**Kick-off: suction pool cleaner**

Our customer sells pool equipment online, to owners who now brush and vacuum by hand. They want a cleaner that runs off the pool's own filter pump and works the floor and walls. It ships assembled, without its hose, and any unit that arrives broken or won't start moving comes back to us. Volume is 30,000 a year.

**What it must do**
- Clean a path at least 350 mm wide at 4.5 m/min or more, in pools up to 10 × 5 m and 3 m deep.
- Run on a 0.55 kW filter pump, which gives about 4.3 m³/h at the cleaner. Suction can reach 0.4 bar. Stronger pumps are common.
- Use no electricity in the water.
- Swallow leaves, and gravel up to 8 mm. Dirt is caught elsewhere.
- Settle with its suction side down, however it is dropped in.
- Get past steps, corners and ladders without hanging up.
- Let the owner clear a jam, and change the drive's wearing part, without tools.

**What it must fit**
- A standard 38 mm hose cuff, pushed in by hand. The hose must not wind up.
- A carton of 550 × 450 × 380 mm inside.
- One hand: no more than 1.8 kg dry.

**What it must survive**
- Being hauled out by its hose, full of water: 150 N.
- Handling: 100 N sideways at the hose end, and 100 N on the body's outer edges.
- Ladder knocks under the hose end: 50 N sideways.
- Years of chlorinated water and sun.

**Who makes it**
A plastics moulder with its own toolroom. The thinnest steel blade that lasts in its moulds is 1 mm. Assembly is by hand at benches, so parts should go together with simple pushes and few screws.

# The design

**1. One stream of water does three jobs**

The pump's 4.3 m³/h, or 1.19 L/s, must grip the floor, move the cleaner and carry the dirt. The main load cases are 150 N along the hose, 100 N sideways at its end, and 0.03 MPa on anything sealed at 3 m depth.

**2. Drive by stopping the water**

A turbine with gears and wheels would run steadily, but 8 mm gravel would have to pass its vanes. A hard flapper is simpler, but grit gets under its seat and into its pivot. I choose a soft tube with an oval waist, the diaphragm, which has no pivot.

- The waist is 33 × 15 mm, or 389 mm². At 1.19 L/s the water runs at 3.1 m/s, with a dynamic pressure of ½ × 1000 × 3.1² = 4.8 kPa.
- The chamber round the tube is open to hose suction through the gap between an inner and an outer pipe. Suction pulls the waist open, the fast water sucks it shut, and the stopped column jolts the cleaner.
- I count on 20 mm a pulse at 4.5 pulses a second: 5.4 m/min.
- The tube is TPU. Its flats are 2.6 thick and its folds 1.5, because the folds bend most.

**3. A pipe at 45 degrees**

The jolt acts along the pipe. Upright, it would only lift, and 453 mm from floor to hose socket over a 405 disc wouldn't fit the carton. Lying flat, the hose would drag. At 45 degrees the jolt lifts and pushes equally.

**4. Grip without sticking**

A soft main disc, 405 across its fins, seals loosely to the floor. A plain sheet would suck itself flat and stay there, so 48 runners hold its rim 1.5 off the floor.

- The rim lets water in through about 1,330 mm², and the open vents through 1,130 mm².
- With a discharge factor of 0.62, the pressure drop is about 0.3 kPa. Over a radius of 159 that gives 24 N.
- A top disc shuts eight of the twelve 12 mm vents. Leaving it off roughly halves the grip, which suits stronger pumps.
- Radial cuts let both discs fold in corners. They are 1 wide, the toolroom's limit.

**5. A foot that lets gravel in**

A flat sole would block the mouth. The foot stands on eight treads 11 high, so debris enters from all sides. Its neck carries both discs, and two lugs limit their swing to about 20 degrees each way. Its lip stretches over the body's flange, 417 mm round against 368, or 13%. That saves screws and a gasket.

**6. Landing the right way up**

Ballast alone would add weight on the floor, and a float alone would leave only about 20 g to hold the cleaner down. I use both: 142 cm³ of sealed air high on the hose side, and a stainless slug 22 × 46 (about 140 g) low behind the body. Flooded, the cleaner should weigh about 140 g, acting within 35 mm of the foot's centre. The treads reach 48 there.

**7. A core that carries, shells that cover**

One moulding for everything would trap its cores. An ASA inner body therefore holds foot and pipe, and two ASA shells form the hood and hollow wings. The shells hang on two nose screws when the cleaner is hauled out. If these took the whole 150 N, a bare boss would see 75 × 20 / 41 = 37 MPa, so two gussets brace each.

**8. The drive comes out with its pipe**

Opening the shells to reach the diaphragm would need a screwdriver. Instead, the outer pipe is a cartridge that carries the valve. The owner pinches two latches, draws the pipe out and pulls the diaphragm by its tabs.

- Hose pull on the latches: 150 / (2 × 14 × 1.1) = 4.9 MPa on their barbs. It acts 2.4 off the middle of each arm, which sees 75 × 2.4 / 14 + 75 / 37 = 15 MPa.
- Side load at the pipe's root: 100 × 187 × 20.5 / 50,600 = 7.6 MPa.
- The bearings are 87 apart, so the socket's mouth takes 100 × 274 / 87 = 315 N. Flats for the latches leave only part of the spigot to bear it.

**9. A hose that can't wind up**

A ball bearing would rust or clog. An acetal swivel turns in the pipe's bell with 0.4 play on diameter, lubricated by water. A screwed collar keeps it in, with 179 mm² of lip over the flange: 0.8 MPa at 150 N. Two barbed rings grip the cuff.

**10. Nothing for a ladder to catch**

The space under the sloping pipe would hook on rungs. A pierced fin fills it, and a spur with a round lobe guards the body.

- Spur, 100 N at the lobe: 100 × 74 × 12 / 6,700 = 13 MPa in its arm.
- Fin, 50 N at mid-length, on its rim alone: 2,370 × 7.5 / 1,070 = 17 MPa.

Both are polypropylene, which yields at about 30 MPa and bends before it breaks.

**Making it**

- At 30,000 a year every plastic piece is injection moulded, mostly with walls of 2 to 3 and about 1 degree of draft.
- ASA: inner body, shells, outer pipe, for the sun.
- TPU, a polyether grade for the pool water: foot, discs, diaphragm, compression ring.
- ABS: float, its lid and the inner pipe, which get little sun.
- PP: spur, fin, collar and band. Acetal: swivel and retaining ring. HDPE: thrust washer.
- The diaphragm's mould forms each fold whole, so no seam runs along one.
- The slug is sawn from 316 bar and tumbled.
- Bought: eight 3.5 × 25 and four 3.5 × 13 stainless tapping screws. There are no cables.

**Putting it together**

1. Lay the inner body in the lower shell. Drop in the welded float.
2. Close the upper shell and drive eight screws.
3. Snap on the fin. Lay the slug in the spur, and fix the spur with four screws.
4. Peg the discs together and push them over the foot's sole on a cone. Roll the foot on to the flange, rear first.
5. Join diaphragm, inner pipe and retaining ring. Load them into the outer pipe with its compression ring.
6. Add washer, swivel and collar with its band. Slide the pipe in until it clicks.

**Check against the brief**

- Path, 350: the disc's tongues reach 364 at the floor and its fins 405, but the notches between the tongues start at 318. Pick-up beyond that is to be tested; if it is poor, the notches must start further out.
- Speed, 4.5 m/min: to be tested; 5.4 rests on an assumed step and pulse rate.
- Pools of 10 × 5 m: coverage isn't shown; it needs a trial with a hose that reaches the far corner.
- 0.55 kW pump: to be tested. I expect the valve to start at about 4.2 m³/h, which leaves almost no margin under 4.3. This is the weakest point: before release the waist must be made narrower, so that the valve starts at a lower flow.
- Stronger pumps, 0.4 bar: to be tested, with the top disc off.
- No electricity: met.
- Leaves and 8 mm gravel: to be tested. From the treads inward the way is at least 11 high, but the soft rim, 1.5 off the floor, must ride over each stone.
- Walls, steps, corners and ladders: to be tested.
- Settling suction side down: to be tested. I expect it to hang about 8 degrees off upright. On dry ground it leans back on its disc.
- No tools for a jam or a new diaphragm: no step needs one as drawn, but the hand forces on pipe and retaining ring decide it and are to be tested.
- Hose cuff and free turning: 38 mm socket and endless swivel; the push on the cuff, about 100 N, and the swivel's friction are to be tested.
- Carton: met, 493 × 405 × 338. Arriving unbroken: the packed carton is to be drop tested.
- Mass, 1.8 kg: met, 1.6 kg.
- 150 N haul: latches and swivel lip have ample margin, at 15 MPa of ASA's 45 or so and 0.8 of polypropylene's 30. The cuff's barbs should hold about 200 N; they, the collar's thread and the nose bosses are to be tested.
- 100 N at the hose end: 7.6 MPa in the pipe, a sixth of what ASA bears; the cut-away spigot is to be tested.
- 100 N on body edges: a wing's plates, 31.5 apart, carry 100 × 86 / 31.5 = 273 N each with the hand at the tip's outer edge, about 1 MPa. Wing screws and spur joint are to be tested.
- 50 N ladder knock: 17 MPa in the rim; the fin's hooks are to be tested.
- 3 m depth: the float's thinnest wall sees 0.34 × 0.03 × 45.5² / 2² = 5.3 MPa, and ABS bears about 10 for years; the weld is to be leak tested.
- Chlorine and sun: to be tested, the exposed polypropylene and the acetal first. The polypropylene needs a UV-stabilised grade.

design.py (build123d, millimetres) builds the pieces and their assembly, and ends with product, the parts list, where each made piece names the folder of its shop programs. Its other words: bodies: what moves as one, the first standing still; joins: how the copies of a body hold; joints: a tree, each at 0 in the pose drawn; holds_by: the pair that keeps a setting, or hand, or load; stops: copies that meet at the end of a range; rolls: how it runs on the floor; springs: their two ends; order: each copy with the way it comes from, and how far; show: about six seconds of the product at work; along: threaded on before the wire is fixed; yearly: how many are made in a year; spec: the ratings, loads, sizes and flows of such a product; lead: screwed in along its way. Part 1 of 2:

FILE: design.py
"""The filter pump draws water under the disc and up through mouth, diaphragm, inner pipe and swivel.
The gap between the two pipes carries the suction to the chamber round the diaphragm and pulls its
waist open; the fast water then sucks it shut, and each stop jolts the cleaner a step toward +y.
To clear or change the diaphragm, two latches are pinched and the outer pipe is drawn out with the
valve in it; foot, discs, shells and fin stay on.

The body's pieces are drawn in the sloping frame: X across, Y (called u) up the pipe, Z (called w)
square to the wings. Round pieces on the pipe have their own Z along it."""

from functools import cache
from math import cos, radians, sin, tan

from build123d import *


# ---- axes
SLOPE = 45  # pipe to floor
ORIGIN_Z = 5  # the sloping frame's origin, under the middle of the disc
AXIS_W = 30  # the pipe's axis in that frame
DISC_SWING = 20  # each way, until a peg of the main disc meets a lug of the foot
STEP = 20

# ---- mouldings
WALL, RIB_T = 2.5, 1.5
DRAFT, RIB_DRAFT = 1, 0.7
PLAY, FIT, LEAD = 0.3, 0.1, 0.5  # loose and close clearance a side, and lead-in chamfers

# ---- foot pad
RIM_OUTLINE = [(26, -70), (66, -29), (66, 27), (46, 57), (39, 57), (23, 82)]
RIM_OPENING = [(20, -54), (50, -21), (50, 23), (17, 71)]
RIM_Z0, RIM_Z1, RIM_ROUND, RIM_UNDER_ROUND, LIP_ROUND = 32, 44, 5, 3, 1.5
LUG_X, LUG_Y, LUG_Z, LUG_LENGTH, LUG_WALL = 63, 15, 20, 18, 5
FOOT_WALL, NECK_R, GROOVE_ROUND = 2.7, 45, 3  # the rim's groove is half round, so that it strips off its steel
FLANGE_INSET, FLANGE_LEAD = 8, 1  # the lip stretches 13% over the flange's bevelled edge
FOOT_RIBS, FOOT_RIB_T, FOOT_RIB_SQUEEZE = 12, 2.4, 0.5  # they centre the flange, and press it against the lip
SOLE_R, SOLE_TOP, SOLE_ROUND = 54, 14, 2  # the sole carries the discs' hubs, which slip on over its rounded edge
TREADS, TREAD_AT, TREAD_LENGTH, TREAD_W, TREAD_H = 8, 47.5, 8.5, 6, 11  # leaves and gravel pass between the treads from every side

# ---- main disc: polyether TPU for the chlorine, as all soft pieces are; 80 Shore A
DISC_T = 3
DISC_HOLE_R = NECK_R + 0.5
HUB_R, HUB_Z, RAMP_R = 64, SOLE_TOP + 0.2, 156  # the hub rides on the foot's sole, and the sheet ramps down to the floor
# Runners keep the sheet off the floor however hard it is sucked down. Of 4.3 m3/h, over half sweeps in between them
# and the rest comes through the open vents, at 0.3 kPa: a grip of about 25 N, and half of that with the top disc off.
RIM_GAP, RUNNER_H, RUNNER_T = 1.5, 4, 2.4  # their height at the rim and at the inner end
LONG_RUNNER, SHORT_RUNNER = (90, 178), (149, 169)  # in turn, one under each tongue
STATIONS, NOTCH_R, NOTCH_ROUND = 48, 159, 2  # tongues round the rim
PITCH = 360 / STATIONS
CLOSE_FINS = 16  # on each side of the middle fin; beyond them every second tongue is bare
FINNED_TONGUE, BARE_TONGUE = (182, 18, 7), (173, 13, 5)  # reach, width at the root and at the tip
FIN_FROM, FIN_TIP_R, FIN_TIP_Z, FIN_ROUND = 152, 202.5, 19, 4
FIN_T, FIN_DRAFT, FIN_BACK, FIN_OVERHANG = 3.4, 1.5, 22, 42  # its back rises at FIN_BACK, its outer edge at about 34 degrees; the tip's arc begins at FIN_OVERHANG
CUT_W = 1  # the cuts of both discs are as wide as the thinnest blade of a mould
DISC_CUTS, DISC_CUT_STEP, DISC_CUT_FROM = 10, 3 * PITCH, 104
VENT_D, VENT_RINGS, VENT_ROWS, VENT_STEP = 6, (97, 120, 144), 8, 15
BIG_VENT_D, BIG_VENT_R, BIG_VENTS = 12, 82, 12
MARK_D, MARK_R, MARK_DEPTH = 7, 151, 0.3  # a shallow round mark behind each bare tongue
PEG_D, PEG_BORE, PEG_R, PEG_ANGLE, PEG_TOP = 7, 2.5, 57, 8, 26

# ---- top disc
TOP_T, TOP_R, TOP_RING_R = 2, 150, 62
TOP_OPEN, TOP_CORNER, TOP_THROAT = 33, 24, 12  # the open side begins this many degrees behind the x axis
TOP_CUTS, TOP_CUT_FROM = (15, 45, 72, 100), 80

# ---- inner body
FLANGE_Z1 = RIM_Z1 - FOOT_WALL
FLANGE_Z0 = FLANGE_Z1 - 3
BOX_W, BOX_H, BOX_TOP_R, BOX_LOW_R, BOX_FROM, BOX_U = 64, 59, 22, 8, -30, 66  # the square part, at its upper end
SIDE_STEPS, SIDE_STEP_H = (6, 12), 0.5  # two low steps on its sides, this far below the lower shell's end
SHELF_U, SHELF_W, SHELF_CROWN = 2, 59, 67  # the stepped lug under the hood
CHEEK_X, CHEEK_U, CHEEK_W, LUG_ROOT_W = 31, 56, 62, 41.5
SPINE_WIDTH, SPINE_U, SPINE_W0, SPINE_W1 = 9, 24, 66, 72
GUSSET, GUSSET_ROOT = 20, 3.2  # two brace each nose boss against the hose's pull and side loads
BARREL_BORE, BEARING_U = 48.4, 140  # the barrel's narrowest place is the outer pipe's lower bearing
SOCKET_U, SOCKET_CONE, SOCKET_BORE, SOCKET_D, NECK_U = 189, 5, 53.6, 59.6, 228  # its mouth is the upper bearing

# ---- diaphragm, 60 Shore A
# Its waist stands three quarters open. At 4.2 m3/h the water in it is 4 kPa under the chamber's pressure, and it snaps shut.
# The folds are thin and well rounded: they strain about 10% as it opens, and 18% when it is shut.
DIAPHRAGM_LENGTH, SKIN, FOLD_SKIN, WAIST_AT = 130, 2.6, 1.5, 62
DIAPHRAGM_ROWS = [(16, 34, 34), (30, 34, 28), (46, 33, 19), (WAIST_AT, 33, 15), (77, 31, 17), (93, 28, 22), (108, 25, 25)]  # height, bore's width and depth
INLET_FLANGE_D, INLET_FLANGE_T, INLET_COLLAR_D, INLET_BORE = 47.6, 3.5, 42, 36
PULL_TAB_W, PULL_TAB_LENGTH, PULL_TAB_T = 14, 14, 2.5  # finger and thumb draw the valve out of the outer pipe by these two
SEAL_LIPS, SEAL_SQUEEZE = (7, 12), 0.5
OUTLET_D, OUTLET_BEAD_D, OUTLET_BEAD, PIPE_STOP, PIPE_GRIP = 34, 35, 3, 113, 0.5
RIBS, RIB_PITCH, RIB_FROM, RIB_FULL = 5, 5, 74, 88
# The inner pipe swells the outlet collar by PIPE_GRIP, into the retaining ring's ridge and round both its ends.
RING_LENGTH, RING_WALL, RING_SQUEEZE, RING_FLARE = 9, 2, 0.05, 10  # its bore flares from that ridge, so that two thumbs push it on
DIAPHRAGM_U = 48
RING_AT = DIAPHRAGM_LENGTH - OUTLET_BEAD - RING_LENGTH

# ---- pipes
INNER_D, INNER_BORE, INNER_END, CORE_DRAFT = 29, 25, 376, 0.55
END_FLOAT = 0.5  # suction draws the inner pipe this far onto its seat, which then takes the shut valve's 20 N
BARB_AT, BARB_W, BARB_H = 2, 3, 0.6
PIPE_D0, PIPE_D1, PIPE_WALL = 41, 38, 2.2
CHAMBER_D, CHAMBER_END, CHAMBER_CONE = 43.5, 181, 8  # the outer pipe's wide end is the chamber round the diaphragm
LAND_W, BEARING_PLAY = 6, 0.2
BUSH_U, BUSH_LENGTH, BUSH_BEADS, BUSH_SQUEEZE = 164, 14, (3.5, 9.5), 0.45  # compression ring
BUSH_LEDGE, BUSH_RELIEF = 1.5, 0.6  # it lies on two ledges and gives into the hollow between them, so that a hand draws the pipe out
STOP_T, JOURNAL_W = 2.5, 4  # the flange that stops on the socket's end, and its spigot
LATCH_U, LATCH_ROOT, LATCH_END, LATCH_W, LATCH_X, LATCH_R = 193, 3, 239, 14, 23.6, 26.6  # two arms, pinched at their ends with 6 N
CATCH_U, CATCH_H, CATCH_RAMP = 222, 1.1, 6  # their barbs stand in windows of the socket, and clock the pipe
GUIDES, GUIDE_FROM, GUIDE_RAMP = 6, 352, 12  # ribs that lead the inner pipe in, centre it and seat its end
RAIL_U0, RAIL_U1, RAIL_R, RAIL_T, RAIL_FLARE = 232, 368, 30, 2.2, 6  # two cheeks slide over the bumper fin's edge
BELL_U, BELL_CONE, BELL_END, BELL_D, BELL_BORE = 381, 5, 408, 45.8, 42
THREAD_U, THREAD_PITCH, THREAD_TURNS = 397.5, 4, 2  # the collar's thread is of a bottle cap's kind, and strips off its core
TOOTH_H, TOOTH_ROOT, TOOTH_CREST, NUT_BORE = 1, 2.4, 1, 48.4
NUT_SEAT_U, NUT_SEAT_D = 392.5, 49.8  # the collar is tightened on this shoulder, which leaves the swivel free
INNER_U = DIAPHRAGM_U + PIPE_STOP
INNER_LENGTH = INNER_END - END_FLOAT - INNER_U
PIPE_U = DIAPHRAGM_U + INLET_FLANGE_T

# ---- swivel
SWIVEL_U, SWIVEL_END, CUFF_D, CUFF_STOP = 388, 416, 38, 2  # the socket takes a standard 38 mm (1 1/2 inch) pool hose cuff
CUFF_BARBS, CUFF_BITE, CUFF_RAMP = (402, 409), 0.4, 3  # two rings bite the cuff: about 100 N push it in, and it holds about 200 N
THRUST_D, WASHER_T, SWIVEL_PLAY = 45.2, 1, 0.4  # the flange passes the collar's thread
COLLAR_U, COLLAR_END, COLLAR_D, COLLAR_RIM_D = 373, 414.5, 56, 53
BAND_U, BAND_END, BAND_D, BAND_SEAT_D = 395, 412, 57, 52
COLLAR_WALL = 2
CLICKS, CLICK_D, CLICK_TIP_R, CLICK_LENGTH, CLICK_BITE = 24, 2.4, 25.3, 4, 0.25  # in its last turn the skirt's ribs click over two pips of the pipe

# ---- shells
WING_W, SEAM_W, SKIRT_DRAFT, WING_ROUND, WING_BLEND = 95, 63.5, 1.5, 3, 8
NOSE_U, NOSE_X, NOSE_ROUND, KINK_U = 12, 42, 14, 64
TIP_X, TIP_U, TIP_R, WING_SWEEP, TIP_WRAP = 101, 220, 24, 30, 126
SHOULDER_X, SHOULDER_U = 34, 228
SLOT_W, SLOT_ANGLE = 9, 28
SLOTS = [(67, 141.5, 89), (46, 141.5, 93), (46, 181.5, 40)]  # lower centre, and length between centres
HOOD_X, HOOD_DRAFT, HOOD_ROUND, HOOD_SUNK, HOOD_BLEND = 36, 3, 6, 20, 3
HOOD_FROM, HOOD_RISE, CREASE_U, CROWN_RISE, HOOD_END = 25, 26, 167, 3, 214
WINDOW_X, WINDOW_W, WINDOWS = 16.5, 14, ((31, 67), (72, 119))
SIDE_WINDOW = (140, 151, 98, 134)  # from u to u, and from w to w
END_WINDOW = (108, 152)
LABEL_X, LABEL_U0, LABEL_U1, LABEL_DEPTH = 22, 123, 202, 0.3
CHIN_U, CHIN_W = 28, 73  # the skirt is cut back over the stepped lug
CHANNEL_X, FLOOR_W, CHANNEL_ROUND = 39, -7, 9
CHANNEL_U0, CHANNEL_U1 = 52, 77  # its slanted lower end, at the seam and at the floor
END_WALL = 4.4  # takes the socket's side loads
SOCKET_CRADLE = 205  # a frame that shares them
CRADLES, CRADLE_TIP, TONGUE_W, LIP_H = (85, 124, 168), 5, 44, 3  # the first two carry the spur's screws

# ---- screws
SCREW_D, SCREW_LENGTH, SHORT_SCREW_LENGTH = 3.5, 25, 13
NOSE_SCREW, WING_SCREW = (24, 19), (82, 230.5)
BACK_SCREW, SHOULDER_SCREW = (50, 104), (45, 217)  # the upper one ties the wing's root
HEAD_ROOM_D, HEAD_DEPTH = 8.5, 4
BOSS_D, BOSS_W, PILOT_D, CLEAR_D = 7, 76, 2.8, 3.9  # the shells' towers meet at BOSS_W

# ---- float
# Flooded, the cleaner weighs about 140 g. Float and ballast bring that weight within 35 mm of the foot's centre, inside
# the treads; in free water its centre of mass hangs 14 mm under its centre of lift, and it sinks within 8 degrees of upright.
FLOAT_X, FLOAT_U0, FLOAT_U1, FLOAT_W, FLOAT_TOP = 28, 42, 208, 64, 112
TANK_U, FLOAT_VENT_D = 140, 6  # only the part above this is sealed; the rest, behind the windows, floods
FLOAT_WALL, FLOAT_ROUND, FLOAT_CORNER, FLOAT_GAP = 2.5, 4, 6, 6  # the wall bears 3 m of water
WELD_RIDGE, WELD_TONGUE = 0.4, 2
FLOAT_PLAY, KEEPERS, KEEPER_LAP, KEEPER_TIP = 0.8, (130, 190), 7, 98  # ribs of the hood keep it down, and never press on it
LEG_W, LEG_T, LEG_OFFSET, LEG_LEAD = 44, 1.2, 2, 3  # its legs drop in between two cradles and the trough's walls
FLOAT_LEGS = (CRADLES[1] + LEG_OFFSET, CRADLES[2] - LEG_OFFSET)

# ---- spur and bumper fin, behind the body
LOBE_U, LOBE_W, LOBE_R, LOBE_HALF, LOBE_ROUND = 172, -70, 16.5, 24.5, 9.5
LOBE_WALL, LOBE_RIB_X = 3, 12  # it is cored from below
SLUG_D, SLUG_LENGTH, SLUG_U = 22, 46, 103
SLUG_W = FLOOR_W - SLUG_D / 2
BASE_U0, BASE_U1, BASE_HALF, BASE_T, SPIGOT_H = 80, 133, 26.5, 3.5, 3.5  # two ribs of the lower shell stand in the ballast's pocket
ARM_NECK, ARM_HALF, ARM_WEB, ARM_RIM, ARM_BRACE = 10, 12, 3, 3.2, 32
ARM_BACK = [(BASE_U1 - 1, FLOOR_W - LEAD), (LOBE_U - ARM_NECK, LOBE_W + ARM_NECK)]
ARM_SCREW_X, ARM_BOSS_W = 19, 3  # its screws go in from outside, into bosses of the lower shell
ARM_EYE, ARM_EYE_D = (140, -47), 10
BUMPER_HALF, BUMPER_WEB, BUMPER_RIM, BUMPER_ROUND = 4, 3.2, 2.8, 8
BEAM_HALF, BEAM_T, BEAM_TAPER_U = 7.5, 3.8, 315  # the outer rim is a beam from the lobe to the pipe
BUMPER_FROM, BUMPER_END, BUMPER_HEEL, BUMPER_TOP = 140, 371, 9, 4.6  # the compression ring passes over its top edge
BUMPER_EDGE = [(BUMPER_END, -11), (290, -46), (LOBE_U + LOBE_R + 1, LOBE_W + 2)]
BUMPER_HOLES = [(341, -9, 21, 14), (302, -17, 33, 25), (259, -24, 36, 32), (214, -42, 32, 22), (176, -30, 22, 22)]  # centre, length and width
BUMPER_HOLE_TILT, BUMPER_RIBS = 20, [(355, -6), (321, -12), (280, -20), (237, -30)]  # level ribs run through these points
KEY_U, KEY_HALF, KEY_LENGTH, KEY_W, KEY_SLOT = 175, 2, 14, -65, 23  # its key stands in a slot of the lobe
FENCE_U0, FENCE_U1, FENCE_H = 142, 218, 5  # its root stands between two ribs of the lower shell
HOOKS = ((152, -1), (212, 1))  # each with the way that its barb points
HOOK_HALF, HOOK_T, HOOK_BARB, HOOK_FREE, HOOK_SLIT = 3, 2.2, 0.7, 9, 1.8

SLOPING = Location((0, 0, ORIGIN_Z), (SLOPE, 0, 0))
FLOOR = SLOPING.inverse()  # the floor's frame, seen from the sloping one
HEAD_W = WING_W - HEAD_DEPTH
FLANK = (TOOTH_ROOT - TOOTH_CREST) / 2 / TOOTH_H
NOTCH_HALF = SOCKET_D / 2 + FIT  # the shells' end wall closes on the inner body's socket


# ---- shared sketches and features
def lean(depth, angle=DRAFT):
    return depth * tan(radians(angle))


def polar(r, angle):
    return r * cos(radians(angle)), r * sin(radians(angle))


def pair(x, y):
    return [(x, y), (-x, y)]


def both_sides(half):
    return [*half, *((-x, y) for x, y in reversed(half))]


def turned(angles):
    return Locations(*(Rot(0, 0, angle) for angle in angles))


def along_pipe(u):
    """The place, in the sloping frame, of a round piece that starts at u."""
    return Location((0, u, AXIS_W), (-90, 0, 0))


def across(u):
    """A plane square to the pipe: x across, y along w, its normal down the pipe."""
    return Plane(origin=(0, u, 0), x_dir=(1, 0, 0), z_dir=(0, -1, 0))


def outline(points, plane=Plane.XY):
    """A polygon that faces along the plane's normal."""
    twice_area = sum(x0 * y1 - x1 * y0 for (x0, y0), (x1, y1) in zip(points, [*points[1:], points[0]]))
    with BuildSketch(plane) as sketch:
        with BuildLine():
            Polyline(*(points if twice_area > 0 else points[::-1]), close=True)
        make_face()
    return sketch.sketch


def half_section(points, start=0):
    """The section of a round piece, from radii and heights; start is the height of its own origin."""
    return outline([(r, z - start) for r, z in points], Plane.XZ)


def corners_near(sketch, points):
    return [sketch.vertices().sort_by_distance((*point, 0))[0] for point in points]


def post(d, root, tip, draft=RIB_DRAFT):
    """A drafted boss or core pin along Z, d across at its tip."""
    with BuildPart() as pin:
        revolve(half_section([(0, root), (d / 2 + lean(abs(tip - root), draft), root), (d / 2, tip), (0, tip)]), Axis.Z)
    return pin.part


def pilot(mouth, end):
    """The cored hole for a tapping screw, with its lead-in."""
    r, inward = PILOT_D / 2, 1 if end > mouth else -1
    with BuildPart() as pin:
        wall = [(r + LEAD, mouth), (r, mouth + inward * LEAD), (r - lean(abs(end - mouth), CORE_DRAFT), end)]
        revolve(half_section([(0, mouth), *wall, (0, end)]), Axis.Z)
    return pin.part


def rib(section, u, root, tip, t=RIB_T):
    """A cross rib at u, from a section drawn in x and w. It thins from w = root to t at w = tip."""
    half = t / 2 + lean(abs(tip - root), RIB_DRAFT)
    with BuildPart() as blade:
        extrude(across(u) * section, amount=half + 1, both=True)
        wedge = outline([(u - half, root), (u + half, root), (u + t / 2, tip), (u - t / 2, tip)], Plane.YZ)
        extrude(wedge, amount=TIP_X, both=True, mode=Mode.INTERSECT)
    return blade.part


def saddle(half, root, tip, r):
    """A plate with a seat of radius r about the pipe's axis."""
    with BuildSketch() as plate:
        add(outline(both_sides([(half, root), (half - lean(abs(tip - root)), tip)])))
        with Locations((0, AXIS_W)):
            Circle(r, mode=Mode.SUBTRACT)
    return plate.sketch


def barrel_bore(u):
    return BARREL_BORE / 2 + lean(abs(u - BEARING_U), CORE_DRAFT)


def barrel_r(u):
    return barrel_bore(u) + WALL


def socket_bore(u):
    return SOCKET_BORE / 2 + lean(u - SOCKET_U, CORE_DRAFT)


def chamber_bore(u):
    return CHAMBER_D / 2 - lean(u - PIPE_U, CORE_DRAFT)


def chamber_r(u):
    return chamber_bore(u) + PIPE_WALL


def pipe_r(u):
    return (PIPE_D0 + (PIPE_D1 - PIPE_D0) * (u - NECK_U) / (BELL_U - NECK_U)) / 2


def pipe_bore(u):
    return pipe_r(u) - PIPE_WALL


def face_w(u):
    """Height of the hood's windowed face."""
    return WING_W + lean(u - HOOD_FROM, HOOD_RISE)


def float_top(u):
    return face_w(u) - (WALL + FLOAT_GAP) / cos(radians(HOOD_RISE))


def sheet_z(r):
    """Underside of the main disc."""
    return RIM_GAP + (HUB_Z - RIM_GAP) * min(max((RAMP_R - r) / (RAMP_R - HUB_R), 0), 1)


CREASE_W = face_w(CREASE_U)
SCREWS_FROM_FRONT = [*pair(*NOSE_SCREW), *pair(*WING_SCREW)]
SCREWS_FROM_BACK = [*pair(*BACK_SCREW), *pair(*SHOULDER_SCREW)]
ARM_SCREWS = [*pair(ARM_SCREW_X, CRADLES[0]), *pair(ARM_SCREW_X, CRADLES[1])]
PEGS = pair(*polar(PEG_R, -PEG_ANGLE))
STATION_STEPS = range(1 - STATIONS // 2, STATIONS // 2 + 1)
FIN_ANGLES = [k * PITCH - 90 for k in STATION_STEPS if abs(k) <= CLOSE_FINS or k % 2 == 0]
BARE_ANGLES = [k * PITCH - 90 for k in STATION_STEPS if abs(k) > CLOSE_FINS and k % 2]


# ---- foot and discs
def rim_outline(inset=0):
    with BuildSketch() as rim:
        add(outline(both_sides(RIM_OUTLINE)))
        if inset:
            offset(amount=-inset, kind=Kind.INTERSECTION)
    return rim.sketch


def flange():
    """The inner body's flange, which also cuts its seat in the foot's ribs."""
    with BuildPart() as plate:
        extrude(Plane.XY.offset(FLANGE_Z0) * rim_outline(FLANGE_INSET), amount=FLANGE_Z1 - FLANGE_Z0)
        chamfer(plate.edges().filter_by(Axis.Z, reverse=True), FLANGE_LEAD)
    return plate.part


def foot_groove(grow=0):
    """The hollow of the foot's rim."""
    with BuildPart() as groove:
        extrude(Plane.XY.offset(RIM_Z0 + FOOT_WALL - grow) * rim_outline(FOOT_WALL - grow), amount=FLANGE_Z1 - RIM_Z0 - FOOT_WALL + 2 * grow)
        fillet(groove.edges().filter_by(Axis.Z, reverse=True), GROOVE_ROUND + grow)
    return groove.part


def make_foot():
    bore, floor = NECK_R - FOOT_WALL, RIM_Z0 + FOOT_WALL
    opening = outline(both_sides(RIM_OPENING))
    with BuildPart() as foot:
        # faceted rim
        extrude(Plane.XY.offset(RIM_Z0) * rim_outline(), amount=RIM_Z1 - RIM_Z0)
        fillet(foot.edges().group_by(Axis.Z)[-1], RIM_ROUND)
        fillet(foot.edges().group_by(Axis.Z)[0], RIM_UNDER_ROUND)
        # neck, sole and treads
        with BuildSketch(Plane.XZ) as neck:
            add(outline([(0, TREAD_H), (SOLE_R, TREAD_H), (SOLE_R, SOLE_TOP - FIT), (NECK_R, SOLE_TOP), (NECK_R, RIM_Z0), (0, RIM_Z0)]))
            fillet(corners_near(neck, [(SOLE_R, TREAD_H)]), SOLE_ROUND)
        revolve(axis=Axis.Z)
        with BuildSketch():
            with PolarLocations(TREAD_AT, TREADS, start_angle=180 / TREADS):
                SlotOverall(TREAD_LENGTH, TREAD_W)
        extrude(amount=TREAD_H + SOLE_ROUND / 2, taper=-2)
        fillet(foot.edges().group_by(Axis.Z)[0], 1)
        # two lugs hold the discs down and stop their pegs
        inner, back, end = LUG_X - LUG_WALL, LUG_Y + LUG_WALL, LUG_Y + LUG_LENGTH
        with BuildSketch(Plane.XY.offset(LUG_Z)):
            add(outline(both_sides([(LUG_X, LUG_Y), (LUG_X, end), (inner, end), (inner, back)])))
        extrude(amount=RIM_Z0 + RIM_UNDER_ROUND - LUG_Z)
        # the rounded lip is stretched over the body's flange, and suction seals it there
        add(foot_groove(), mode=Mode.SUBTRACT)
        extrude(Plane.XY.offset(FLANGE_Z1) * opening, amount=FOOT_WALL, mode=Mode.SUBTRACT)
        fillet(foot.faces().sort_by(Axis.Z)[-1].inner_wires()[0].edges(), LIP_ROUND)
        with BuildPart():
            with BuildSketch(Plane.XY.offset(floor)):
                with PolarLocations(NECK_R, FOOT_RIBS, 180 / FOOT_RIBS):
                    Rectangle(2 * NECK_R, FOOT_RIB_T)
                add(rim_outline(FOOT_WALL - LEAD), mode=Mode.INTERSECT)
                add(opening, mode=Mode.SUBTRACT)
            extrude(amount=FLANGE_Z1 - FLANGE_LEAD - floor)
            add(flange().moved(Pos(0, 0, FOOT_RIB_SQUEEZE)), mode=Mode.SUBTRACT)
        # mouth
        revolve(half_section([(0, 0), (bore + lean(floor, RIB_DRAFT), 0), (bore, floor), (0, floor)]), Axis.Z, mode=Mode.SUBTRACT)
    return foot.part


def sheet(lift, thickness, rim):
    """Section of a disc, from its hub down the ramp."""
    under = [(r, sheet_z(r) + lift) for r in (DISC_HOLE_R, HUB_R, rim)]
    return half_section([*under, *((r, z + thickness) for r, z in reversed(under))])


def tongue(reach, root, tip):
    end = reach - tip / 2
    with BuildSketch() as shape:
        add(outline([(RAMP_R, -root / 2), (end, -tip / 2), (end, tip / 2), (RAMP_R, root / 2)]))
        with Locations((end, 0)):
            Circle(tip / 2)
    return shape.sketch


def fin_blade():
    """One fin along +x: it leans outward over the end of its tongue."""
    centre, high, sunk = Vector(FIN_TIP_R - FIN_ROUND, FIN_TIP_Z), FIN_TIP_Z + 2 * FIN_ROUND, RIM_GAP + 1
    top, under = (centre + Vector(*polar(FIN_ROUND, angle)) for angle in (FIN_BACK + 90, FIN_OVERHANG - 90))
    with BuildPart() as blade:
        with BuildSketch(Plane.XZ):
            with BuildLine():
                Polyline(top, (FIN_FROM, RIM_GAP + DISC_T), (FIN_FROM, sunk), (FINNED_TONGUE[0] - 1, sunk), under)
                ThreePointArc(under, (FIN_TIP_R, FIN_TIP_Z), top)
            make_face()
        extrude(amount=FIN_T / 2, both=True)
        wedge = outline(both_sides([(FIN_T / 2, 0), (FIN_T / 2 - lean(high, FIN_DRAFT), high)]), Plane.YZ)
        extrude(wedge, amount=FIN_TIP_R + 1, mode=Mode.INTERSECT)
    return blade.part


def runner(start, end):
    """One runner along +x, with sloping ends."""
    full = start + RUNNER_H
    low = max(sheet_z(full) - RUNNER_H, 0)
    edge = [(start, sheet_z(start)), (full, low), (RAMP_R, 0), (end - RUNNER_H, 0), (end, RIM_GAP)]
    with BuildPart() as blade:
        extrude(half_section([*edge, *((r, sheet_z(r) + 1) for r in (end, RAMP_R, start))]), amount=RUNNER_T, both=True)
        wedge = outline(both_sides([(RUNNER_T / 2, 0), (RUNNER_T / 2 + lean(HUB_Z), HUB_Z)]), Plane.YZ)
        extrude(wedge, amount=end, mode=Mode.INTERSECT)
    return blade.part


def radial_cut(start, end):
    with BuildSketch() as cut:
        with Locations(((start + end) / 2, 0)):
            SlotCenterToCenter(end - start, CUT_W)
    return cut.sketch


def make_main_disc():
    with BuildPart() as disc:
        revolve(sheet(0, DISC_T, RAMP_R), Axis.Z)
        # wavy rim with its fins
        with BuildSketch(Plane.XY.offset(RIM_GAP)) as rim:
            Circle(NOTCH_R)
            with turned(FIN_ANGLES):
                add(tongue(*FINNED_TONGUE))
            with turned(BARE_ANGLES):
                add(tongue(*BARE_TONGUE))
            fillet([v for v in rim.vertices() if abs(Vector(v).length - NOTCH_R) < 0.01], NOTCH_ROUND)
            Circle(RAMP_R, mode=Mode.SUBTRACT)
        extrude(amount=DISC_T)
        with turned(FIN_ANGLES):
            add(fin_blade())
        # runners under the sheet
        for first, reach in ((0, LONG_RUNNER), (PITCH, SHORT_RUNNER)):
            with PolarLocations(0, STATIONS // 2, first):
                add(runner(*reach))
        ramp = Vector(HUB_Z - RIM_GAP, 0, RAMP_R - HUB_R)
        mark = Plane(origin=(MARK_R, 0, sheet_z(MARK_R) + DISC_T), z_dir=ramp).location
        with Locations(*(Rot(0, 0, angle) * mark for angle in BARE_ANGLES)):
            Cylinder(MARK_D / 2, 2 * MARK_DEPTH, mode=Mode.SUBTRACT)
        # two hollow pegs key the top disc, and keep its open side toward the hose
        with Locations(*PEGS):
            add(post(PEG_D, HUB_Z + 1, PEG_TOP, DRAFT))
            add(post(PEG_BORE, HUB_Z, PEG_TOP - DISC_T, DRAFT), mode=Mode.SUBTRACT)
        chamfer(disc.edges().group_by(Axis.Z)[-1], 2 * LEAD)
        # vents limit the grip, and the top disc shuts eight of the big ones; cuts at every third notch let the rim fold into corners
        with BuildSketch():
            for r in VENT_RINGS:
                with PolarLocations(r, VENT_ROWS, 90 - (VENT_ROWS - 1) * VENT_STEP / 2, VENT_ROWS * VENT_STEP):
                    Circle(VENT_D / 2)
            with PolarLocations(BIG_VENT_R, BIG_VENTS, 180 / BIG_VENTS):
                Circle(BIG_VENT_D / 2)
            with turned((k + 1 - DISC_CUTS / 2) * DISC_CUT_STEP - PITCH / 2 - 90 for k in range(DISC_CUTS)):
                add(radial_cut(DISC_CUT_FROM, NOTCH_R + NOTCH_ROUND))
        extrude(amount=HUB_Z + DISC_T, mode=Mode.SUBTRACT)
    return disc.part


def make_top_disc():
    far = polar(2 * TOP_R, TOP_OPEN)
    with BuildPart() as disc:
        revolve(sheet(DISC_T, TOP_T, RAMP_R), Axis.Z)
        with BuildSketch() as fan:
            Circle(TOP_R)
            add(outline([(0, 0), *both_sides([far, (far[0], 2 * TOP_R)])]), mode=Mode.SUBTRACT)
            Circle(TOP_RING_R)
            fillet(corners_near(fan, pair(*polar(TOP_R, TOP_OPEN))), TOP_CORNER)
            fillet(corners_near(fan, pair(*polar(TOP_RING_R, TOP_OPEN))), TOP_THROAT)
            with turned(side * angle - 90 for angle in TOP_CUTS for side in (1, -1)):
                add(radial_cut(TOP_CUT_FROM, RAMP_R), mode=Mode.SUBTRACT)
            with Locations(*PEGS):
                Circle(PEG_D / 2, mode=Mode.SUBTRACT)
        extrude(amount=PEG_TOP, mode=Mode.INTERSECT)
    return disc.part


# ---- inner body
@cache
def mouth_box(inset=0):
    """The square lower part, which widens down the pipe's axis."""
    length = BOX_U + WALL - inset - BOX_FROM
    grow = lean(length) - inset
    with BuildPart() as box:
        with BuildSketch(across(BOX_FROM)) as section:
            with Locations((0, AXIS_W)):
                Rectangle(BOX_W + 2 * grow, BOX_H + 2 * grow)
            fillet(section.vertices().group_by(Axis.Y)[-1], BOX_TOP_R + grow)
            fillet(section.vertices().group_by(Axis.Y)[0], BOX_LOW_R + grow)
        extrude(amount=-length, taper=DRAFT)
    return box.part


def spine_pocket(grow=0):
    """Cores the spine out from its hidden end."""
    half = SPINE_WIDTH / 2 - 2 + grow
    ends = [(SHELF_U + 3 - grow, half - PLAY, SHELF_W + 2.6, SPINE_W0 - 1), (SPINE_U + 2, half, SHELF_W + 2, SPINE_W1 - RIB_T)]
    with BuildPart() as pocket:
        loft([outline(both_sides([(x, w0 - grow), (x, w1 + grow)]), across(u)) for u, x, w0, w1 in ends])
    return pocket.part


def stepped_lug():
    """A bowed shelf, two cheeks and a hollow spine close the gap between foot and hood."""
    root = CHEEK_X + lean(CHEEK_W - LUG_ROOT_W)
    with BuildSketch() as shelf:
        with BuildLine():
            Polyline(*both_sides([(CHEEK_X, SHELF_W), (root + FIT, LUG_ROOT_W)]))
            ThreePointArc((-CHEEK_X, SHELF_W), (0, SHELF_CROWN), (CHEEK_X, SHELF_W))
        make_face()
    with BuildPart() as cheeks:
        section = [(2 * CHEEK_X - RIB_T - root, LUG_ROOT_W), (root, LUG_ROOT_W), (CHEEK_X, CHEEK_W), (CHEEK_X - RIB_T, CHEEK_W)]
        extrude(outline(section, across(SHELF_U)), amount=SHELF_U - CHEEK_U)
        side = [(SHELF_U, LUG_ROOT_W), (CHEEK_U, LUG_ROOT_W), (CHEEK_U - 2, CHEEK_W), (SPINE_U, CHEEK_W), (SHELF_U, SHELF_W - LEAD)]
        extrude(outline(side, Plane.YZ), amount=BOX_W, both=True, mode=Mode.INTERSECT)
        mirror(about=Plane.YZ)
    with BuildPart() as lug:
        extrude(outline(both_sides([(SPINE_WIDTH / 2, SHELF_U), (SPINE_WIDTH / 2, SPINE_U)]), Plane.XY.offset(SHELF_W)), amount=SPINE_W1 - SHELF_W, taper=DRAFT)
        slope = outline([(0, SPINE_W0 - LEAD), (SPINE_U, SPINE_W1), (0, SPINE_W1 + 1)], Plane.YZ)
        extrude(slope, amount=SPINE_WIDTH, both=True, mode=Mode.SUBTRACT)
        add(spine_pocket(), mode=Mode.SUBTRACT)
        add([rib(shelf.sketch, SHELF_U, LUG_ROOT_W, SHELF_CROWN + 1, WALL), cheeks.part])
    return lug.part


def gusset():
    with BuildPart() as web:
        for w, thickness, length in ((LUG_ROOT_W + 8, GUSSET_ROOT, GUSSET), (BOSS_W - 1, WALL, BOSS_D / 2 + 1)):
            with BuildSketch(Plane.XY.offset(w)):
                Rectangle(thickness, length, align=(Align.CENTER, Align.MIN))
        loft(ruled=True)
    return web.part


def side_steps():
    with BuildPart() as steps:
        for k, drop in enumerate(SIDE_STEPS, 1):
            add(mouth_box(-k * SIDE_STEP_H) & lower_end().moved(Pos(0, -drop)))
        split(bisect_by=Plane.XY.offset(LUG_ROOT_W - 2), keep=Keep.BOTTOM)
    return steps.part


def barrel_inside():
    """Radius and u of the bore, from the mouth box up to the socket's lead-in."""
    barrel = [(barrel_bore(u), u) for u in (BOX_U, BEARING_U, SOCKET_U - SOCKET_CONE)]
    return [*barrel, *((socket_bore(u), u) for u in (SOCKET_U, NECK_U - 1)), (socket_bore(NECK_U) + LEAD, NECK_U)]


def make_inner_body():
    under_flange, middle = Plane(FLOOR * Pos(0, 0, FLANGE_Z0)), Plane.XY.offset(AXIS_W)
    with BuildPart() as body:
        add([mouth_box(), side_steps(), stepped_lug()])
        for at, inward in zip(pair(*NOSE_SCREW), (90, -90)):
            with Locations(at):
                with turned((0, inward)):
                    add(gusset())
        with Locations(*pair(*NOSE_SCREW)):
            add(post(BOSS_D, LUG_ROOT_W + 6, BOSS_W))
            add(pilot(BOSS_W, SHELF_W - 3), mode=Mode.SUBTRACT)
        # flange for the foot, and the mouth through it
        split(bisect_by=under_flange, keep=Keep.TOP)
        add(flange().moved(FLOOR))
        add(mouth_box(WALL), mode=Mode.SUBTRACT)
        with BuildSketch(across(BOX_U)):
            with Locations((0, AXIS_W)):
                Circle(barrel_r(BOX_U) - WALL / 2)
        extrude(amount=-WALL, mode=Mode.SUBTRACT)
        # barrel and socket for the outer pipe, with a window for each latch
        barrel = [(barrel_r(u), u) for u in (BOX_U, BEARING_U, SOCKET_U - SOCKET_CONE - LEAD)]
        outside = [*barrel, (SOCKET_D / 2, SOCKET_U - LEAD), (SOCKET_D / 2, NECK_U)]
        revolve(outline([*outside, *reversed(barrel_inside())], middle), Axis((0, 0, AXIS_W), (0, 1, 0)))
        with BuildSketch(Plane.YZ):
            with Locations((CATCH_U + 2 * FIT, AXIS_W)):
                Rectangle(CATCH_RAMP + 2, LATCH_W + 2 * PLAY, align=(Align.MAX, Align.CENTER))
        extrude(amount=SOCKET_D, both=True, mode=Mode.SUBTRACT)
    return body.part


# ---- diaphragm drive
@cache
def waist(share=0):
    """The diaphragm's bore between its collars, or with share = 1 its outside."""
    with BuildPart() as tube:
        for z, width, depth in DIAPHRAGM_ROWS:
            with BuildSketch(Plane.XY.offset(z)):
                Ellipse(width / 2 + share * (FOLD_SKIN if width > depth else SKIN), depth / 2 + share * SKIN)
        loft()
    return tube.part


def make_diaphragm():
    (z0, throat, _), (z1, outlet, _) = DIAPHRAGM_ROWS[0], DIAPHRAGM_ROWS[-1]
    neck, bead, grip, end = OUTLET_D / 2, OUTLET_BEAD_D / 2, INNER_D / 2 - PIPE_GRIP, DIAPHRAGM_LENGTH
    with BuildPart() as diaphragm:
        # ribs keep the outlet half from collapsing
        for z, width, depth in ((RIB_FROM, neck - 1, 7), (RIB_FULL, neck - 1, neck - 1.5), (z1 + 1, neck - 1.4, neck - 1.4)):
            with BuildSketch(Plane.XY.offset(z)):
                Ellipse(width, depth)
        loft(ruled=True)
        with BuildSketch(Plane.XY.offset(RIB_FROM)):
            with GridLocations(RIB_PITCH, 0, RIBS, 1):
                Rectangle(RIB_T, OUTLET_D)
        extrude(amount=z1 - RIB_FROM, mode=Mode.INTERSECT)
        add(waist(1))
        add(waist(), mode=Mode.SUBTRACT)
        # inlet collar: suction draws its flange onto the outer pipe's end, and two lips seal in the chamber
        collar, lip, rim = INLET_COLLAR_D / 2, CHAMBER_D / 2 + SEAL_SQUEEZE, INLET_FLANGE_D / 2
        lips = [point for z in SEAL_LIPS for point in ((collar, z - 1.2), (lip, z - 0.6), (lip, z), (collar, z + 1.5))]
        outside = [(rim - LEAD, 0), (rim, LEAD), (rim, INLET_FLANGE_T), (collar, INLET_FLANGE_T), *lips, (throat / 2 + SKIN + LEAD, z0)]
        revolve(half_section([*outside, (throat / 2, z0), (INLET_BORE / 2, 3), (INLET_BORE / 2 + 2, 0)]), Axis.Z)
        # two pull tabs, each with a ridge for the fingertip
        inner, outer, tip = collar - LEAD, collar - LEAD + PULL_TAB_T, -PULL_TAB_LENGTH
        tab = [(inner, 1), (outer, 1), (outer - LEAD, tip + 3), (outer + LEAD, tip + 2), (outer - LEAD, tip), (inner + PLAY, tip)]
        with BuildPart():
            revolve(half_section(tab), Axis.Z)
            Box(INLET_FLANGE_D + 1, PULL_TAB_W, 2 * PULL_TAB_LENGTH + 1, mode=Mode.INTERSECT)
        # outlet collar: it is pushed over the inner pipe's barb, and the retaining ring squeezes it behind that
        barb, ring_end = PIPE_STOP + BARB_AT, RING_AT + RING_LENGTH
        ring_seat = [(bead, RING_AT - 1), (bead, RING_AT), (neck, RING_AT), (neck, ring_end), (bead, ring_end)]
        outside = [(neck - 1.2, z1), (neck, PIPE_STOP), *ring_seat, (neck - LEAD, end)]
        groove = [(grip, barb + BARB_W), (grip + BARB_H, barb + BARB_W), (grip, barb)]
        inside = [(grip + LEAD, end), (grip, end - 1), *groove, (grip, PIPE_STOP), (outlet / 2 + 0.8, PIPE_STOP), (outlet / 2, z1)]
        revolve(half_section([*outside, *inside]), Axis.Z)
    return diaphragm.part


def make_retaining_ring():
    bore, middle = OUTLET_D / 2 - RING_SQUEEZE, RING_LENGTH / 2
    outside, draft = bore + RING_WALL, lean(middle)
    lower = [(bore + lean(middle, RING_FLARE), 0), (outside - draft, 0)]
    upper = [(r, RING_LENGTH - z) for r, z in reversed(lower)]
    with BuildPart() as ring:
        revolve(half_section([(bore, middle), *lower, (outside, middle), *upper]), Axis.Z)
    return ring.part


def make_inner_pipe():
    """Its bore widens from the middle to both ends, for the two cores."""
    r, bore, draft = INNER_D / 2, INNER_BORE / 2, lean(INNER_LENGTH / 4, CORE_DRAFT)
    barb = [(r, BARB_AT), (r + BARB_H, BARB_AT + BARB_W - 0.8), (r + BARB_H, BARB_AT + BARB_W), (r, BARB_AT + BARB_W)]
    outside = [(r - LEAD, 0), (r, 1), *barb, (r, INNER_LENGTH - 1), (r - LEAD, INNER_LENGTH)]
    inside = [(bore + draft, INNER_LENGTH), (bore - draft, INNER_LENGTH / 2), (bore + draft, 0)]
    with BuildPart() as pipe:
        revolve(half_section([*outside, *inside]), Axis.Z)
    return pipe.part


# ---- outer pipe and swivel
def thread(wall, way, z):
    """A right-hand thread that starts at height z on a wall of this radius, and stands outward (1) or inward (-1)."""
    root, crest, base, land = wall - way * LEAD, wall + way * TOOTH_H, TOOTH_ROOT / 2 + LEAD * FLANK, TOOTH_CREST / 2
    tooth = half_section([(root, z + base), (crest, z + land), (crest - way * lean(TOOTH_CREST, 2), z - land), (root, z - base)])
    with BuildPart() as ridge:
        with BuildLine() as path:
            Helix(THREAD_PITCH, THREAD_TURNS * THREAD_PITCH, wall, center=(0, 0, z))
        sweep(tooth, path.line, is_frenet=True)
    return ridge.part


def outer_pipe_inside():
    """Radius and u of the bore, from the diaphragm's seat up to the bell."""
    chamber = [(CHAMBER_D / 2 + LEAD, PIPE_U), *((chamber_bore(u), u) for u in (PIPE_U + 2 * LEAD, CHAMBER_END))]
    return [*chamber, *((pipe_bore(u), u) for u in (CHAMBER_END + CHAMBER_CONE, BELL_U))]


def latches():
    """Two arms on the pipe's sides. The hose's pull presses their barbs deeper into the windows."""
    root, barb = LATCH_U - LATCH_ROOT, socket_bore(CATCH_U) + CATCH_H
    catch = [(LATCH_R, CATCH_U - CATCH_RAMP), (barb, CATCH_U - 1), (barb, CATCH_U), (LATCH_R, CATCH_U)]
    pad = [(LATCH_R, NECK_U + 2), (barb - LEAD, LATCH_END - 2), (LATCH_R, LATCH_END)]
    inner = pipe_r(root) - 1
    with BuildPart() as arms:
        revolve(half_section([(inner, root - 2), (LATCH_R - 1, root), (LATCH_R, root + 1), *catch, *pad, (inner, LATCH_END)], PIPE_U), Axis.Z)
        Box(SOCKET_D, LATCH_W, 2 * LATCH_END, mode=Mode.INTERSECT)
        with BuildSketch(Plane.XY.offset(LATCH_U - PIPE_U)):
            add(outline(both_sides([(LATCH_X + lean(LATCH_W), -LATCH_W), (LATCH_X, 0), (LATCH_X + lean(LATCH_W), LATCH_W)])))
        extrude(amount=LATCH_END - LATCH_U, mode=Mode.SUBTRACT)
    return arms.part


def pipe_stop():
    """The spigot that bears in the socket's mouth, and the flange that stops on it. Flats clear the latches and the bumper fin."""
    inner, spigot, start = pipe_r(NECK_U) - 1, socket_bore(NECK_U - JOURNAL_W) - BEARING_PLAY, NECK_U - JOURNAL_W
    lower = [(inner, start + 1), (spigot - 2, start + 1.2), (spigot - LEAD, start + 1.3), (spigot, start + 2), (spigot, NECK_U)]
    upper = [(SOCKET_D / 2, NECK_U + FIT), (SOCKET_D / 2, NECK_U + STOP_T - PLAY), (inner, NECK_U + STOP_T - FIT)]
    flat, under = pipe_r(NECK_U) + PLAY, AXIS_W - BUMPER_TOP - PLAY
    with BuildPart() as stop:
        revolve(half_section([*lower, *upper], PIPE_U), Axis.Z)
        extrude(outline(both_sides([(flat - lean(SOCKET_D), -SOCKET_D), (flat, 0), (flat - lean(under), under)])), amount=NECK_U, mode=Mode.INTERSECT)
    return stop.part


def make_outer_pipe():
    bell, bore, bell_u, guide = BELL_D / 2, BELL_BORE / 2, BELL_U + BELL_CONE, INNER_D / 2 + 2 * FIT
    land, seat, bush_end, neck = BARREL_BORE / 2 - BEARING_PLAY, chamber_r(BUSH_U), BUSH_U + BUSH_LENGTH, CHAMBER_END + CHAMBER_CONE + LEAD
    low, high = BEARING_U - LAND_W / 2, BEARING_U + LAND_W / 2
    bearing = [(chamber_r(low - 3), low - 3), (land, low), (land, high), (chamber_r(high + 3), high + 3)]
    start, end, floor = BUSH_U + BUSH_LEDGE, bush_end - BUSH_LEDGE, seat - BUSH_RELIEF
    hollow = [(seat, start), (floor, start + 1), (floor, end - 1), (seat, end)]
    groove = [(seat, BUSH_U - 4), (land, BUSH_U - 1), (land, BUSH_U), (seat, BUSH_U), *hollow, (seat, bush_end), (land, bush_end), (land, bush_end + 1.5)]
    chamber = [(chamber_r(PIPE_U) - PLAY, PIPE_U), (chamber_r(PIPE_U + 1), PIPE_U + 1), *bearing, *groove, (pipe_r(neck), neck)]
    shoulder = [(bell, NUT_SEAT_U - WALL), (NUT_SEAT_D / 2, NUT_SEAT_U - WALL + PLAY), (NUT_SEAT_D / 2, NUT_SEAT_U), (bell, NUT_SEAT_U)]
    head = [(bell, bell_u - 1), *shoulder, (bell, BELL_END - PLAY), (bell - 2 * FIT, BELL_END)]
    inside = [(bore + 0.6, BELL_END), (bore + 0.2, BELL_END - LEAD), (bore, bell_u), *reversed(outer_pipe_inside())]
    with BuildPart() as blade:
        root, ledge = pipe_bore(GUIDE_FROM) + LEAD, INNER_BORE / 2 + LEAD
        edge = [(guide + 0.2, GUIDE_FROM + GUIDE_RAMP), (guide, INNER_END), (ledge, INNER_END), (ledge - FIT, BELL_U)]
        extrude(half_section([(root, GUIDE_FROM), *edge, (root, BELL_U)], PIPE_U), amount=RIB_T / 2, both=True)
    with BuildPart() as pipe:
        revolve(half_section([*chamber, *((pipe_r(RAIL_U1), u) for u in (RAIL_U1, BELL_U - 1)), *head, *inside], PIPE_U), Axis.Z)
        with turned([90]):
            add(thread(bell, 1, THREAD_U - PIPE_U))
        add([latches(), pipe_stop()])
        # ribs centre and seat the inner pipe, and leave the gap round it open to the hose
        with PolarLocations(0, GUIDES):
            add(blade.part)
        # two pips are the collar's detent
        with Locations((0, 0, NUT_SEAT_U - PIPE_U - LEAD)):
            with PolarLocations(CLICK_TIP_R + CLICK_BITE - CLICK_D / 2, 2, 90):
                Cylinder(CLICK_D / 2, WALL - 2 * LEAD, align=(Align.CENTER, Align.CENTER, Align.MAX))
        # a rail on the underside takes the bumper fin's edge; its lower end flares
        root, gap = pipe_r(RAIL_U1) - RIB_T, BUMPER_WEB / 2 + FIT
        back = gap + RAIL_T + 2 * lean(RAIL_R - root, RIB_DRAFT)
        cheek = [(gap + RIB_T, RAIL_U0), (back + 1, RAIL_U0), (back, RAIL_U0 + RAIL_FLARE), (back, RAIL_U1), (gap, RAIL_U1), (gap, RAIL_U0 + RAIL_FLARE)]
        with BuildPart():
            for side in (1, -1):
                extrude(outline([(side * x, u - PIPE_U) for x, u in cheek], Plane.XZ.offset(-root)), amount=RAIL_R - root, dir=(0, 1, 0), taper=RIB_DRAFT)
            revolve(half_section([(0, RAIL_U0), *((pipe_r(u) - 1, u) for u in (RAIL_U0, RAIL_U1)), (0, RAIL_U1)], PIPE_U), Axis.Z, mode=Mode.SUBTRACT)
    return pipe.part


def make_compression_ring():
    """A soft band in the outer pipe's groove. Its two beads shut the barrel round the pipe, and keep the pipe from rattling."""
    bore, land, end = chamber_r(BUSH_U), BARREL_BORE / 2, BUSH_U + BUSH_LENGTH
    crests = [(barrel_bore(BUSH_U + at) + BUSH_SQUEEZE, BUSH_U + at) for at in BUSH_BEADS]
    beads = [point for r, u in crests for point in ((land, u - 2), (r, u), (r, u + 0.6), (land, u + 2))]
    with BuildPart() as ring:
        revolve(half_section([(land - PLAY, BUSH_U), *beads, (land, end), (bore, end), (bore, BUSH_U)], PIPE_U), Axis.Z)
    return ring.part


def make_thrust_washer():
    with BuildPart() as washer:
        with BuildSketch():
            Circle(THRUST_D / 2)
            Circle(BELL_BORE / 2 + 0.2, mode=Mode.SUBTRACT)
        extrude(amount=WASHER_T)
    return washer.part


def make_swivel():
    """Turns loosely in the pipe's bell; its flange runs between the thrust washer and the collar's lip."""
    journal, cuff, flange, throat = (BELL_BORE - SWIVEL_PLAY) / 2, CUFF_D / 2, BELL_END + WASHER_T, pipe_bore(BELL_U)
    widest, stop = journal + lean(flange - SWIVEL_U, CORE_DRAFT), SWIVEL_U + CUFF_STOP
    thrust = [(widest, flange), (THRUST_D / 2, flange), (THRUST_D / 2, flange + WALL), (widest, flange + WALL)]
    outside = [(journal - LEAD, SWIVEL_U), (journal, SWIVEL_U + LEAD), *thrust, (widest - FIT, SWIVEL_END)]
    barbs = [point for u in reversed(CUFF_BARBS) for point in ((cuff + FIT, u + CUFF_RAMP), (cuff - CUFF_BITE, u), (cuff, u - PLAY))]
    inside = [(cuff + LEAD, SWIVEL_END), (cuff + 2 * FIT, SWIVEL_END - LEAD), *barbs, (cuff - 2 * FIT, stop), (throat, stop), (throat, SWIVEL_U)]
    with BuildPart() as swivel:
        revolve(half_section([*outside, *inside], SWIVEL_U), Axis.Z)
    return swivel.part


def make_collar():
    """The hand nut that keeps the swivel in the pipe's bell."""
    skirt, seat, rim, wall = COLLAR_D / 2, BAND_SEAT_D / 2, COLLAR_RIM_D / 2, NUT_BORE / 2
    lip, bore, draft = BELL_BORE / 2 + PLAY, COLLAR_D / 2 - COLLAR_WALL, lean(BAND_U - COLLAR_U, RIB_DRAFT)
    band_seat = [(seat, BAND_U), (seat, BAND_END), (rim, BAND_END), (rim, COLLAR_END - 1), (seat - PLAY, COLLAR_END)]
    outside = [(skirt - LEAD, COLLAR_U), (skirt, COLLAR_U + LEAD), (skirt - draft, BAND_U), *band_seat]
    nut = [(wall - lean(u - THREAD_U, DRAFT), u) for u in (BAND_END, NUT_SEAT_U)]
    tight = TOOTH_ROOT - FLANK * (NUT_BORE - BELL_D) / 2 + 0.03  # its flank bears under the pipe's
    inside = [(lip, COLLAR_END), (lip, BAND_END), *nut, (bore - draft, NUT_SEAT_U), (bore, COLLAR_U)]
    with BuildPart() as collar:
        revolve(half_section([*outside, *inside], COLLAR_U), Axis.Z)
        with turned([90]):
            add(thread(wall, -1, THREAD_U - tight - COLLAR_U))
        with PolarLocations(CLICK_TIP_R + CLICK_D / 2, CLICKS, 180 / CLICKS):
            add(post(CLICK_D, NUT_SEAT_U - COLLAR_U + LEAD, NUT_SEAT_U - COLLAR_U - CLICK_LENGTH))
    return collar.part


def make_collar_band():
    """The wear ring that meets walls and steps before the collar does. A press snaps it on, once."""
    length, bore, outside = BAND_END - BAND_U - 2 * FIT, BAND_SEAT_D / 2 + FIT, BAND_D / 2
    draft = lean(length, RIB_DRAFT)
    with BuildPart() as band:
        with BuildSketch(Plane.XZ) as section:
            add(outline([(bore + draft + LEAD, 0), (outside, 0), (outside - draft, length), (bore, length), (bore + draft, 1)]))
            fillet(corners_near(section, [(outside, length)]), 1)
        revolve(axis=Axis.Z)
    return band.part

# ---- shells
def wing_outline(inset=0):
    """Both wings and the nose, at the seam."""
    start, crest, end = (Vector(TIP_X, TIP_U) + Vector(*polar(TIP_R, angle)) for angle in (-WING_SWEEP, 90, TIP_WRAP))
    with BuildSketch() as wings:
        with BuildLine():
            Polyline((0, NOSE_U), (NOSE_X, NOSE_U), (NOSE_X, KINK_U), start)
            ThreePointArc(start, crest, end)
            Polyline(end, (SHOULDER_X, SHOULDER_U), (0, SHOULDER_U))
            mirror(about=Plane.YZ)
        make_face()
        fillet(corners_near(wings, pair(NOSE_X, NOSE_U)), NOSE_ROUND)
        fillet(corners_near(wings, [*pair(NOSE_X, KINK_U), *pair(end.X, end.Y), *pair(SHOULDER_X, SHOULDER_U)]), WING_BLEND)
        if inset:
            offset(amount=-inset)
    return wings.sketch


@cache
def wing_body(inset=0):
    with BuildPart() as wings:
        extrude(Plane.XY.offset(SEAM_W) * wing_outline(inset), amount=WING_W - inset - SEAM_W, dir=(0, 0, 1), taper=SKIRT_DRAFT)
        fillet(wings.edges().group_by(Axis.Z)[-1], max(WING_ROUND - inset, 1))
    return wings.part


@cache
def hood_body(inset=0):
    low, high = WING_W - HOOD_SUNK, CREASE_W + HOOD_SUNK
    crown_u = HOOD_END - lean(CREASE_W - WING_W, HOOD_DRAFT)
    face = [(HOOD_FROM - lean(HOOD_SUNK, 90 - HOOD_RISE), low), (CREASE_U, CREASE_W)]
    end = [(crown_u, CREASE_W + lean(crown_u - CREASE_U, CROWN_RISE)), (HOOD_END + lean(HOOD_SUNK, HOOD_DRAFT), low)]
    flank = [(HOOD_X - inset - lean(w - WING_W, HOOD_DRAFT), w) for w in (low, high)]
    with BuildPart() as hood:
        with BuildSketch(Plane.YZ):
            add(outline([*face, *end]))
            if inset:
                offset(amount=-inset, kind=Kind.INTERSECTION)
        extrude(amount=NOSE_X, both=True)
        extrude(outline(both_sides(flank), across(SHOULDER_U)), amount=2 * SHOULDER_U, mode=Mode.INTERSECT)
        fillet([edge for edge in hood.edges() if edge.bounding_box().max.Z > WING_W], HOOD_ROUND - inset)
        split(bisect_by=Plane.XY.offset(WING_W - 2 * WALL), keep=Keep.TOP)
    return hood.part


def wing_slots():
    with BuildSketch() as slots:
        for x, u, length in SLOTS:
            with Locations(Vector(x, u) + Vector(*polar(length / 2, 90 - SLOT_ANGLE))):
                SlotCenterToCenter(length, SLOT_W, rotation=90 - SLOT_ANGLE)
        mirror(about=Plane.YZ)
    return slots.sketch


def side_windows(reach=NOSE_X):
    u0, u1, w0, w1 = SIDE_WINDOW
    with BuildPart() as windows:
        with BuildSketch(Plane.YZ):
            with Locations(((u0 + u1) / 2, (w0 + w1) / 2)):
                RectangleRounded(u1 - u0, w1 - w0, 1)
        extrude(amount=reach, both=True)
    return windows.part


def end_windows(reach=4 * WALL):
    w0, w1 = END_WINDOW
    with BuildPart() as windows:
        with BuildSketch(across(HOOD_END - 3 * WALL)):
            with Locations(*pair(WINDOW_X, (w0 + w1) / 2)):
                SlotOverall(w1 - w0, WINDOW_W, rotation=90)
        extrude(amount=-reach)
    return windows.part


def chin_relief():
    with BuildPart() as relief:
        chin = [(0, SEAM_W - 1), (CHANNEL_U0, SEAM_W - 1), (CHANNEL_U0, SEAM_W), (CHIN_U, CHIN_W), (0, CHIN_W)]
        extrude(outline(chin, Plane.YZ), amount=2 * NOSE_X, both=True)
    return relief.part


def screw_towers():
    """The upper shell's towers; those at its edge are joined to the skirt."""
    (nose_x, nose_u), (wing_x, wing_u) = NOSE_SCREW, WING_SCREW
    with BuildPart() as towers:
        with Locations(*SCREWS_FROM_FRONT):
            add([post(HEAD_ROOM_D + 2 * RIB_T, WING_W - 1, HEAD_W - WALL), post(BOSS_D, HEAD_W - 1, BOSS_W)])
        with Locations(*SCREWS_FROM_BACK):
            add(post(BOSS_D, WING_W - 1, BOSS_W))
        with BuildSketch(Plane.XY.offset(BOSS_W)):
            with Locations(*pair(nose_x, nose_u - BOSS_D / 2), *pair(wing_x, wing_u + BOSS_D / 2)):
                Rectangle(BOSS_D - 1, BOSS_D)
        extrude(amount=HEAD_W - BOSS_W, taper=-RIB_DRAFT)
        add(wing_body(WALL / 2), mode=Mode.INTERSECT)
    return towers.part


def float_keepers():
    """Ribs on the hood's sides, which lap over the float's top."""
    ledge, side = FLOAT_TOP + FLOAT_PLAY, FLOAT_X - lean(KEEPER_TIP - FLOAT_W) + FLOAT_PLAY
    with BuildPart() as keepers:
        for u in KEEPERS:
            top = min(face_w(u), CREASE_W) + 2
            lap = [(side - KEEPER_LAP - lean(top - ledge), top), (side - KEEPER_LAP, ledge), (side - LEAD, ledge), (side, KEEPER_TIP + 2 * LEG_LEAD)]
            jaw = [(side + LEG_LEAD, KEEPER_TIP), (NOSE_X, KEEPER_TIP), (NOSE_X, top), *lap]
            add([rib(outline([(way * x, w) for x, w in jaw]), u, top + 1, KEEPER_TIP - 1, 1) for way in (1, -1)])
        add(hood_body(WALL / 2), mode=Mode.INTERSECT)
    return keepers.part


def label_recess():
    with BuildPart() as recess:
        with BuildSketch(Plane.XY.offset(face_w(LABEL_U0) - WALL)):
            with Locations((0, (LABEL_U0 + LABEL_U1) / 2)):
                RectangleRounded(2 * LABEL_X, LABEL_U1 - LABEL_U0, 1.5)
        extrude(amount=CREASE_W - WING_W)
        add(hood_body(LABEL_DEPTH), mode=Mode.SUBTRACT)
    return recess.part


def make_upper_shell():
    under = Plane.XY.offset(WING_W - WALL - HEAD_DEPTH)
    with BuildPart() as shell:
        add([wing_body(), hood_body()])
        deck = shell.faces().filter_by(Plane.XY).sort_by(Axis.Z)[-1]
        fillet(deck.inner_wires()[0].edges(), HOOD_BLEND)
        add([wing_body(WALL), hood_body(WALL), chin_relief()], mode=Mode.SUBTRACT)
        add([screw_towers(), float_keepers()])
        with Locations(*SCREWS_FROM_FRONT):
            add([post(HEAD_ROOM_D, WING_W + WALL, HEAD_W, DRAFT), post(CLEAR_D, BOSS_W, HEAD_W)], mode=Mode.SUBTRACT)
        with Locations(*SCREWS_FROM_BACK):
            add(pilot(BOSS_W, WING_W - WALL), mode=Mode.SUBTRACT)
        # a tongue closes the end wall over the socket
        add(rib(saddle(NOTCH_HALF - FIT, SEAM_W + 1, TONGUE_W, NOTCH_HALF), SHOULDER_U - WALL / 2, SEAM_W + 1, TONGUE_W - 1, WALL - 0.7))
        # slots and windows let the shell flood and drain
        extrude(under * wing_slots(), amount=WALL + HEAD_DEPTH, dir=(0, 0, 1), mode=Mode.SUBTRACT)
        with BuildSketch(under):
            for u0, u1 in WINDOWS:
                with Locations(*pair(WINDOW_X, (u0 + u1) / 2)):
                    SlotOverall(u1 - u0, WINDOW_W, rotation=90)
        extrude(amount=CREASE_W - WING_W, mode=Mode.SUBTRACT)
        add([side_windows(), end_windows(), label_recess()], mode=Mode.SUBTRACT)
    return shell.part


@cache
def channel(inset=0):
    """The trough under the wings, which takes the inner body."""
    with BuildPart() as trough:
        with BuildSketch(Plane.XY.offset(SEAM_W)):
            with Locations((0, SHOULDER_U / 2 - inset)):
                Rectangle(2 * (CHANNEL_X - inset), SHOULDER_U)
        extrude(amount=SEAM_W - FLOOR_W - inset, dir=(0, 0, -1), taper=DRAFT)
        fillet([edge for edge in trough.edges() if edge.center().Z < SEAM_W - 1 and edge.center().Y > CHANNEL_U0], CHANNEL_ROUND - inset)
    return trough.part


def lower_end():
    """All that lies below the slanted end of the lower shell."""
    rate, low, high = (CHANNEL_U1 - CHANNEL_U0) / (SEAM_W - FLOOR_W), FLOOR_W - AXIS_W, WING_W
    edge = [(CHANNEL_U0 + (SEAM_W - w) * rate, w) for w in (low, high)]
    with BuildPart() as end:
        extrude(outline([*edge, (BOX_FROM, high), (BOX_FROM, low)], Plane.YZ), amount=2 * TIP_X, both=True)
    return end.part
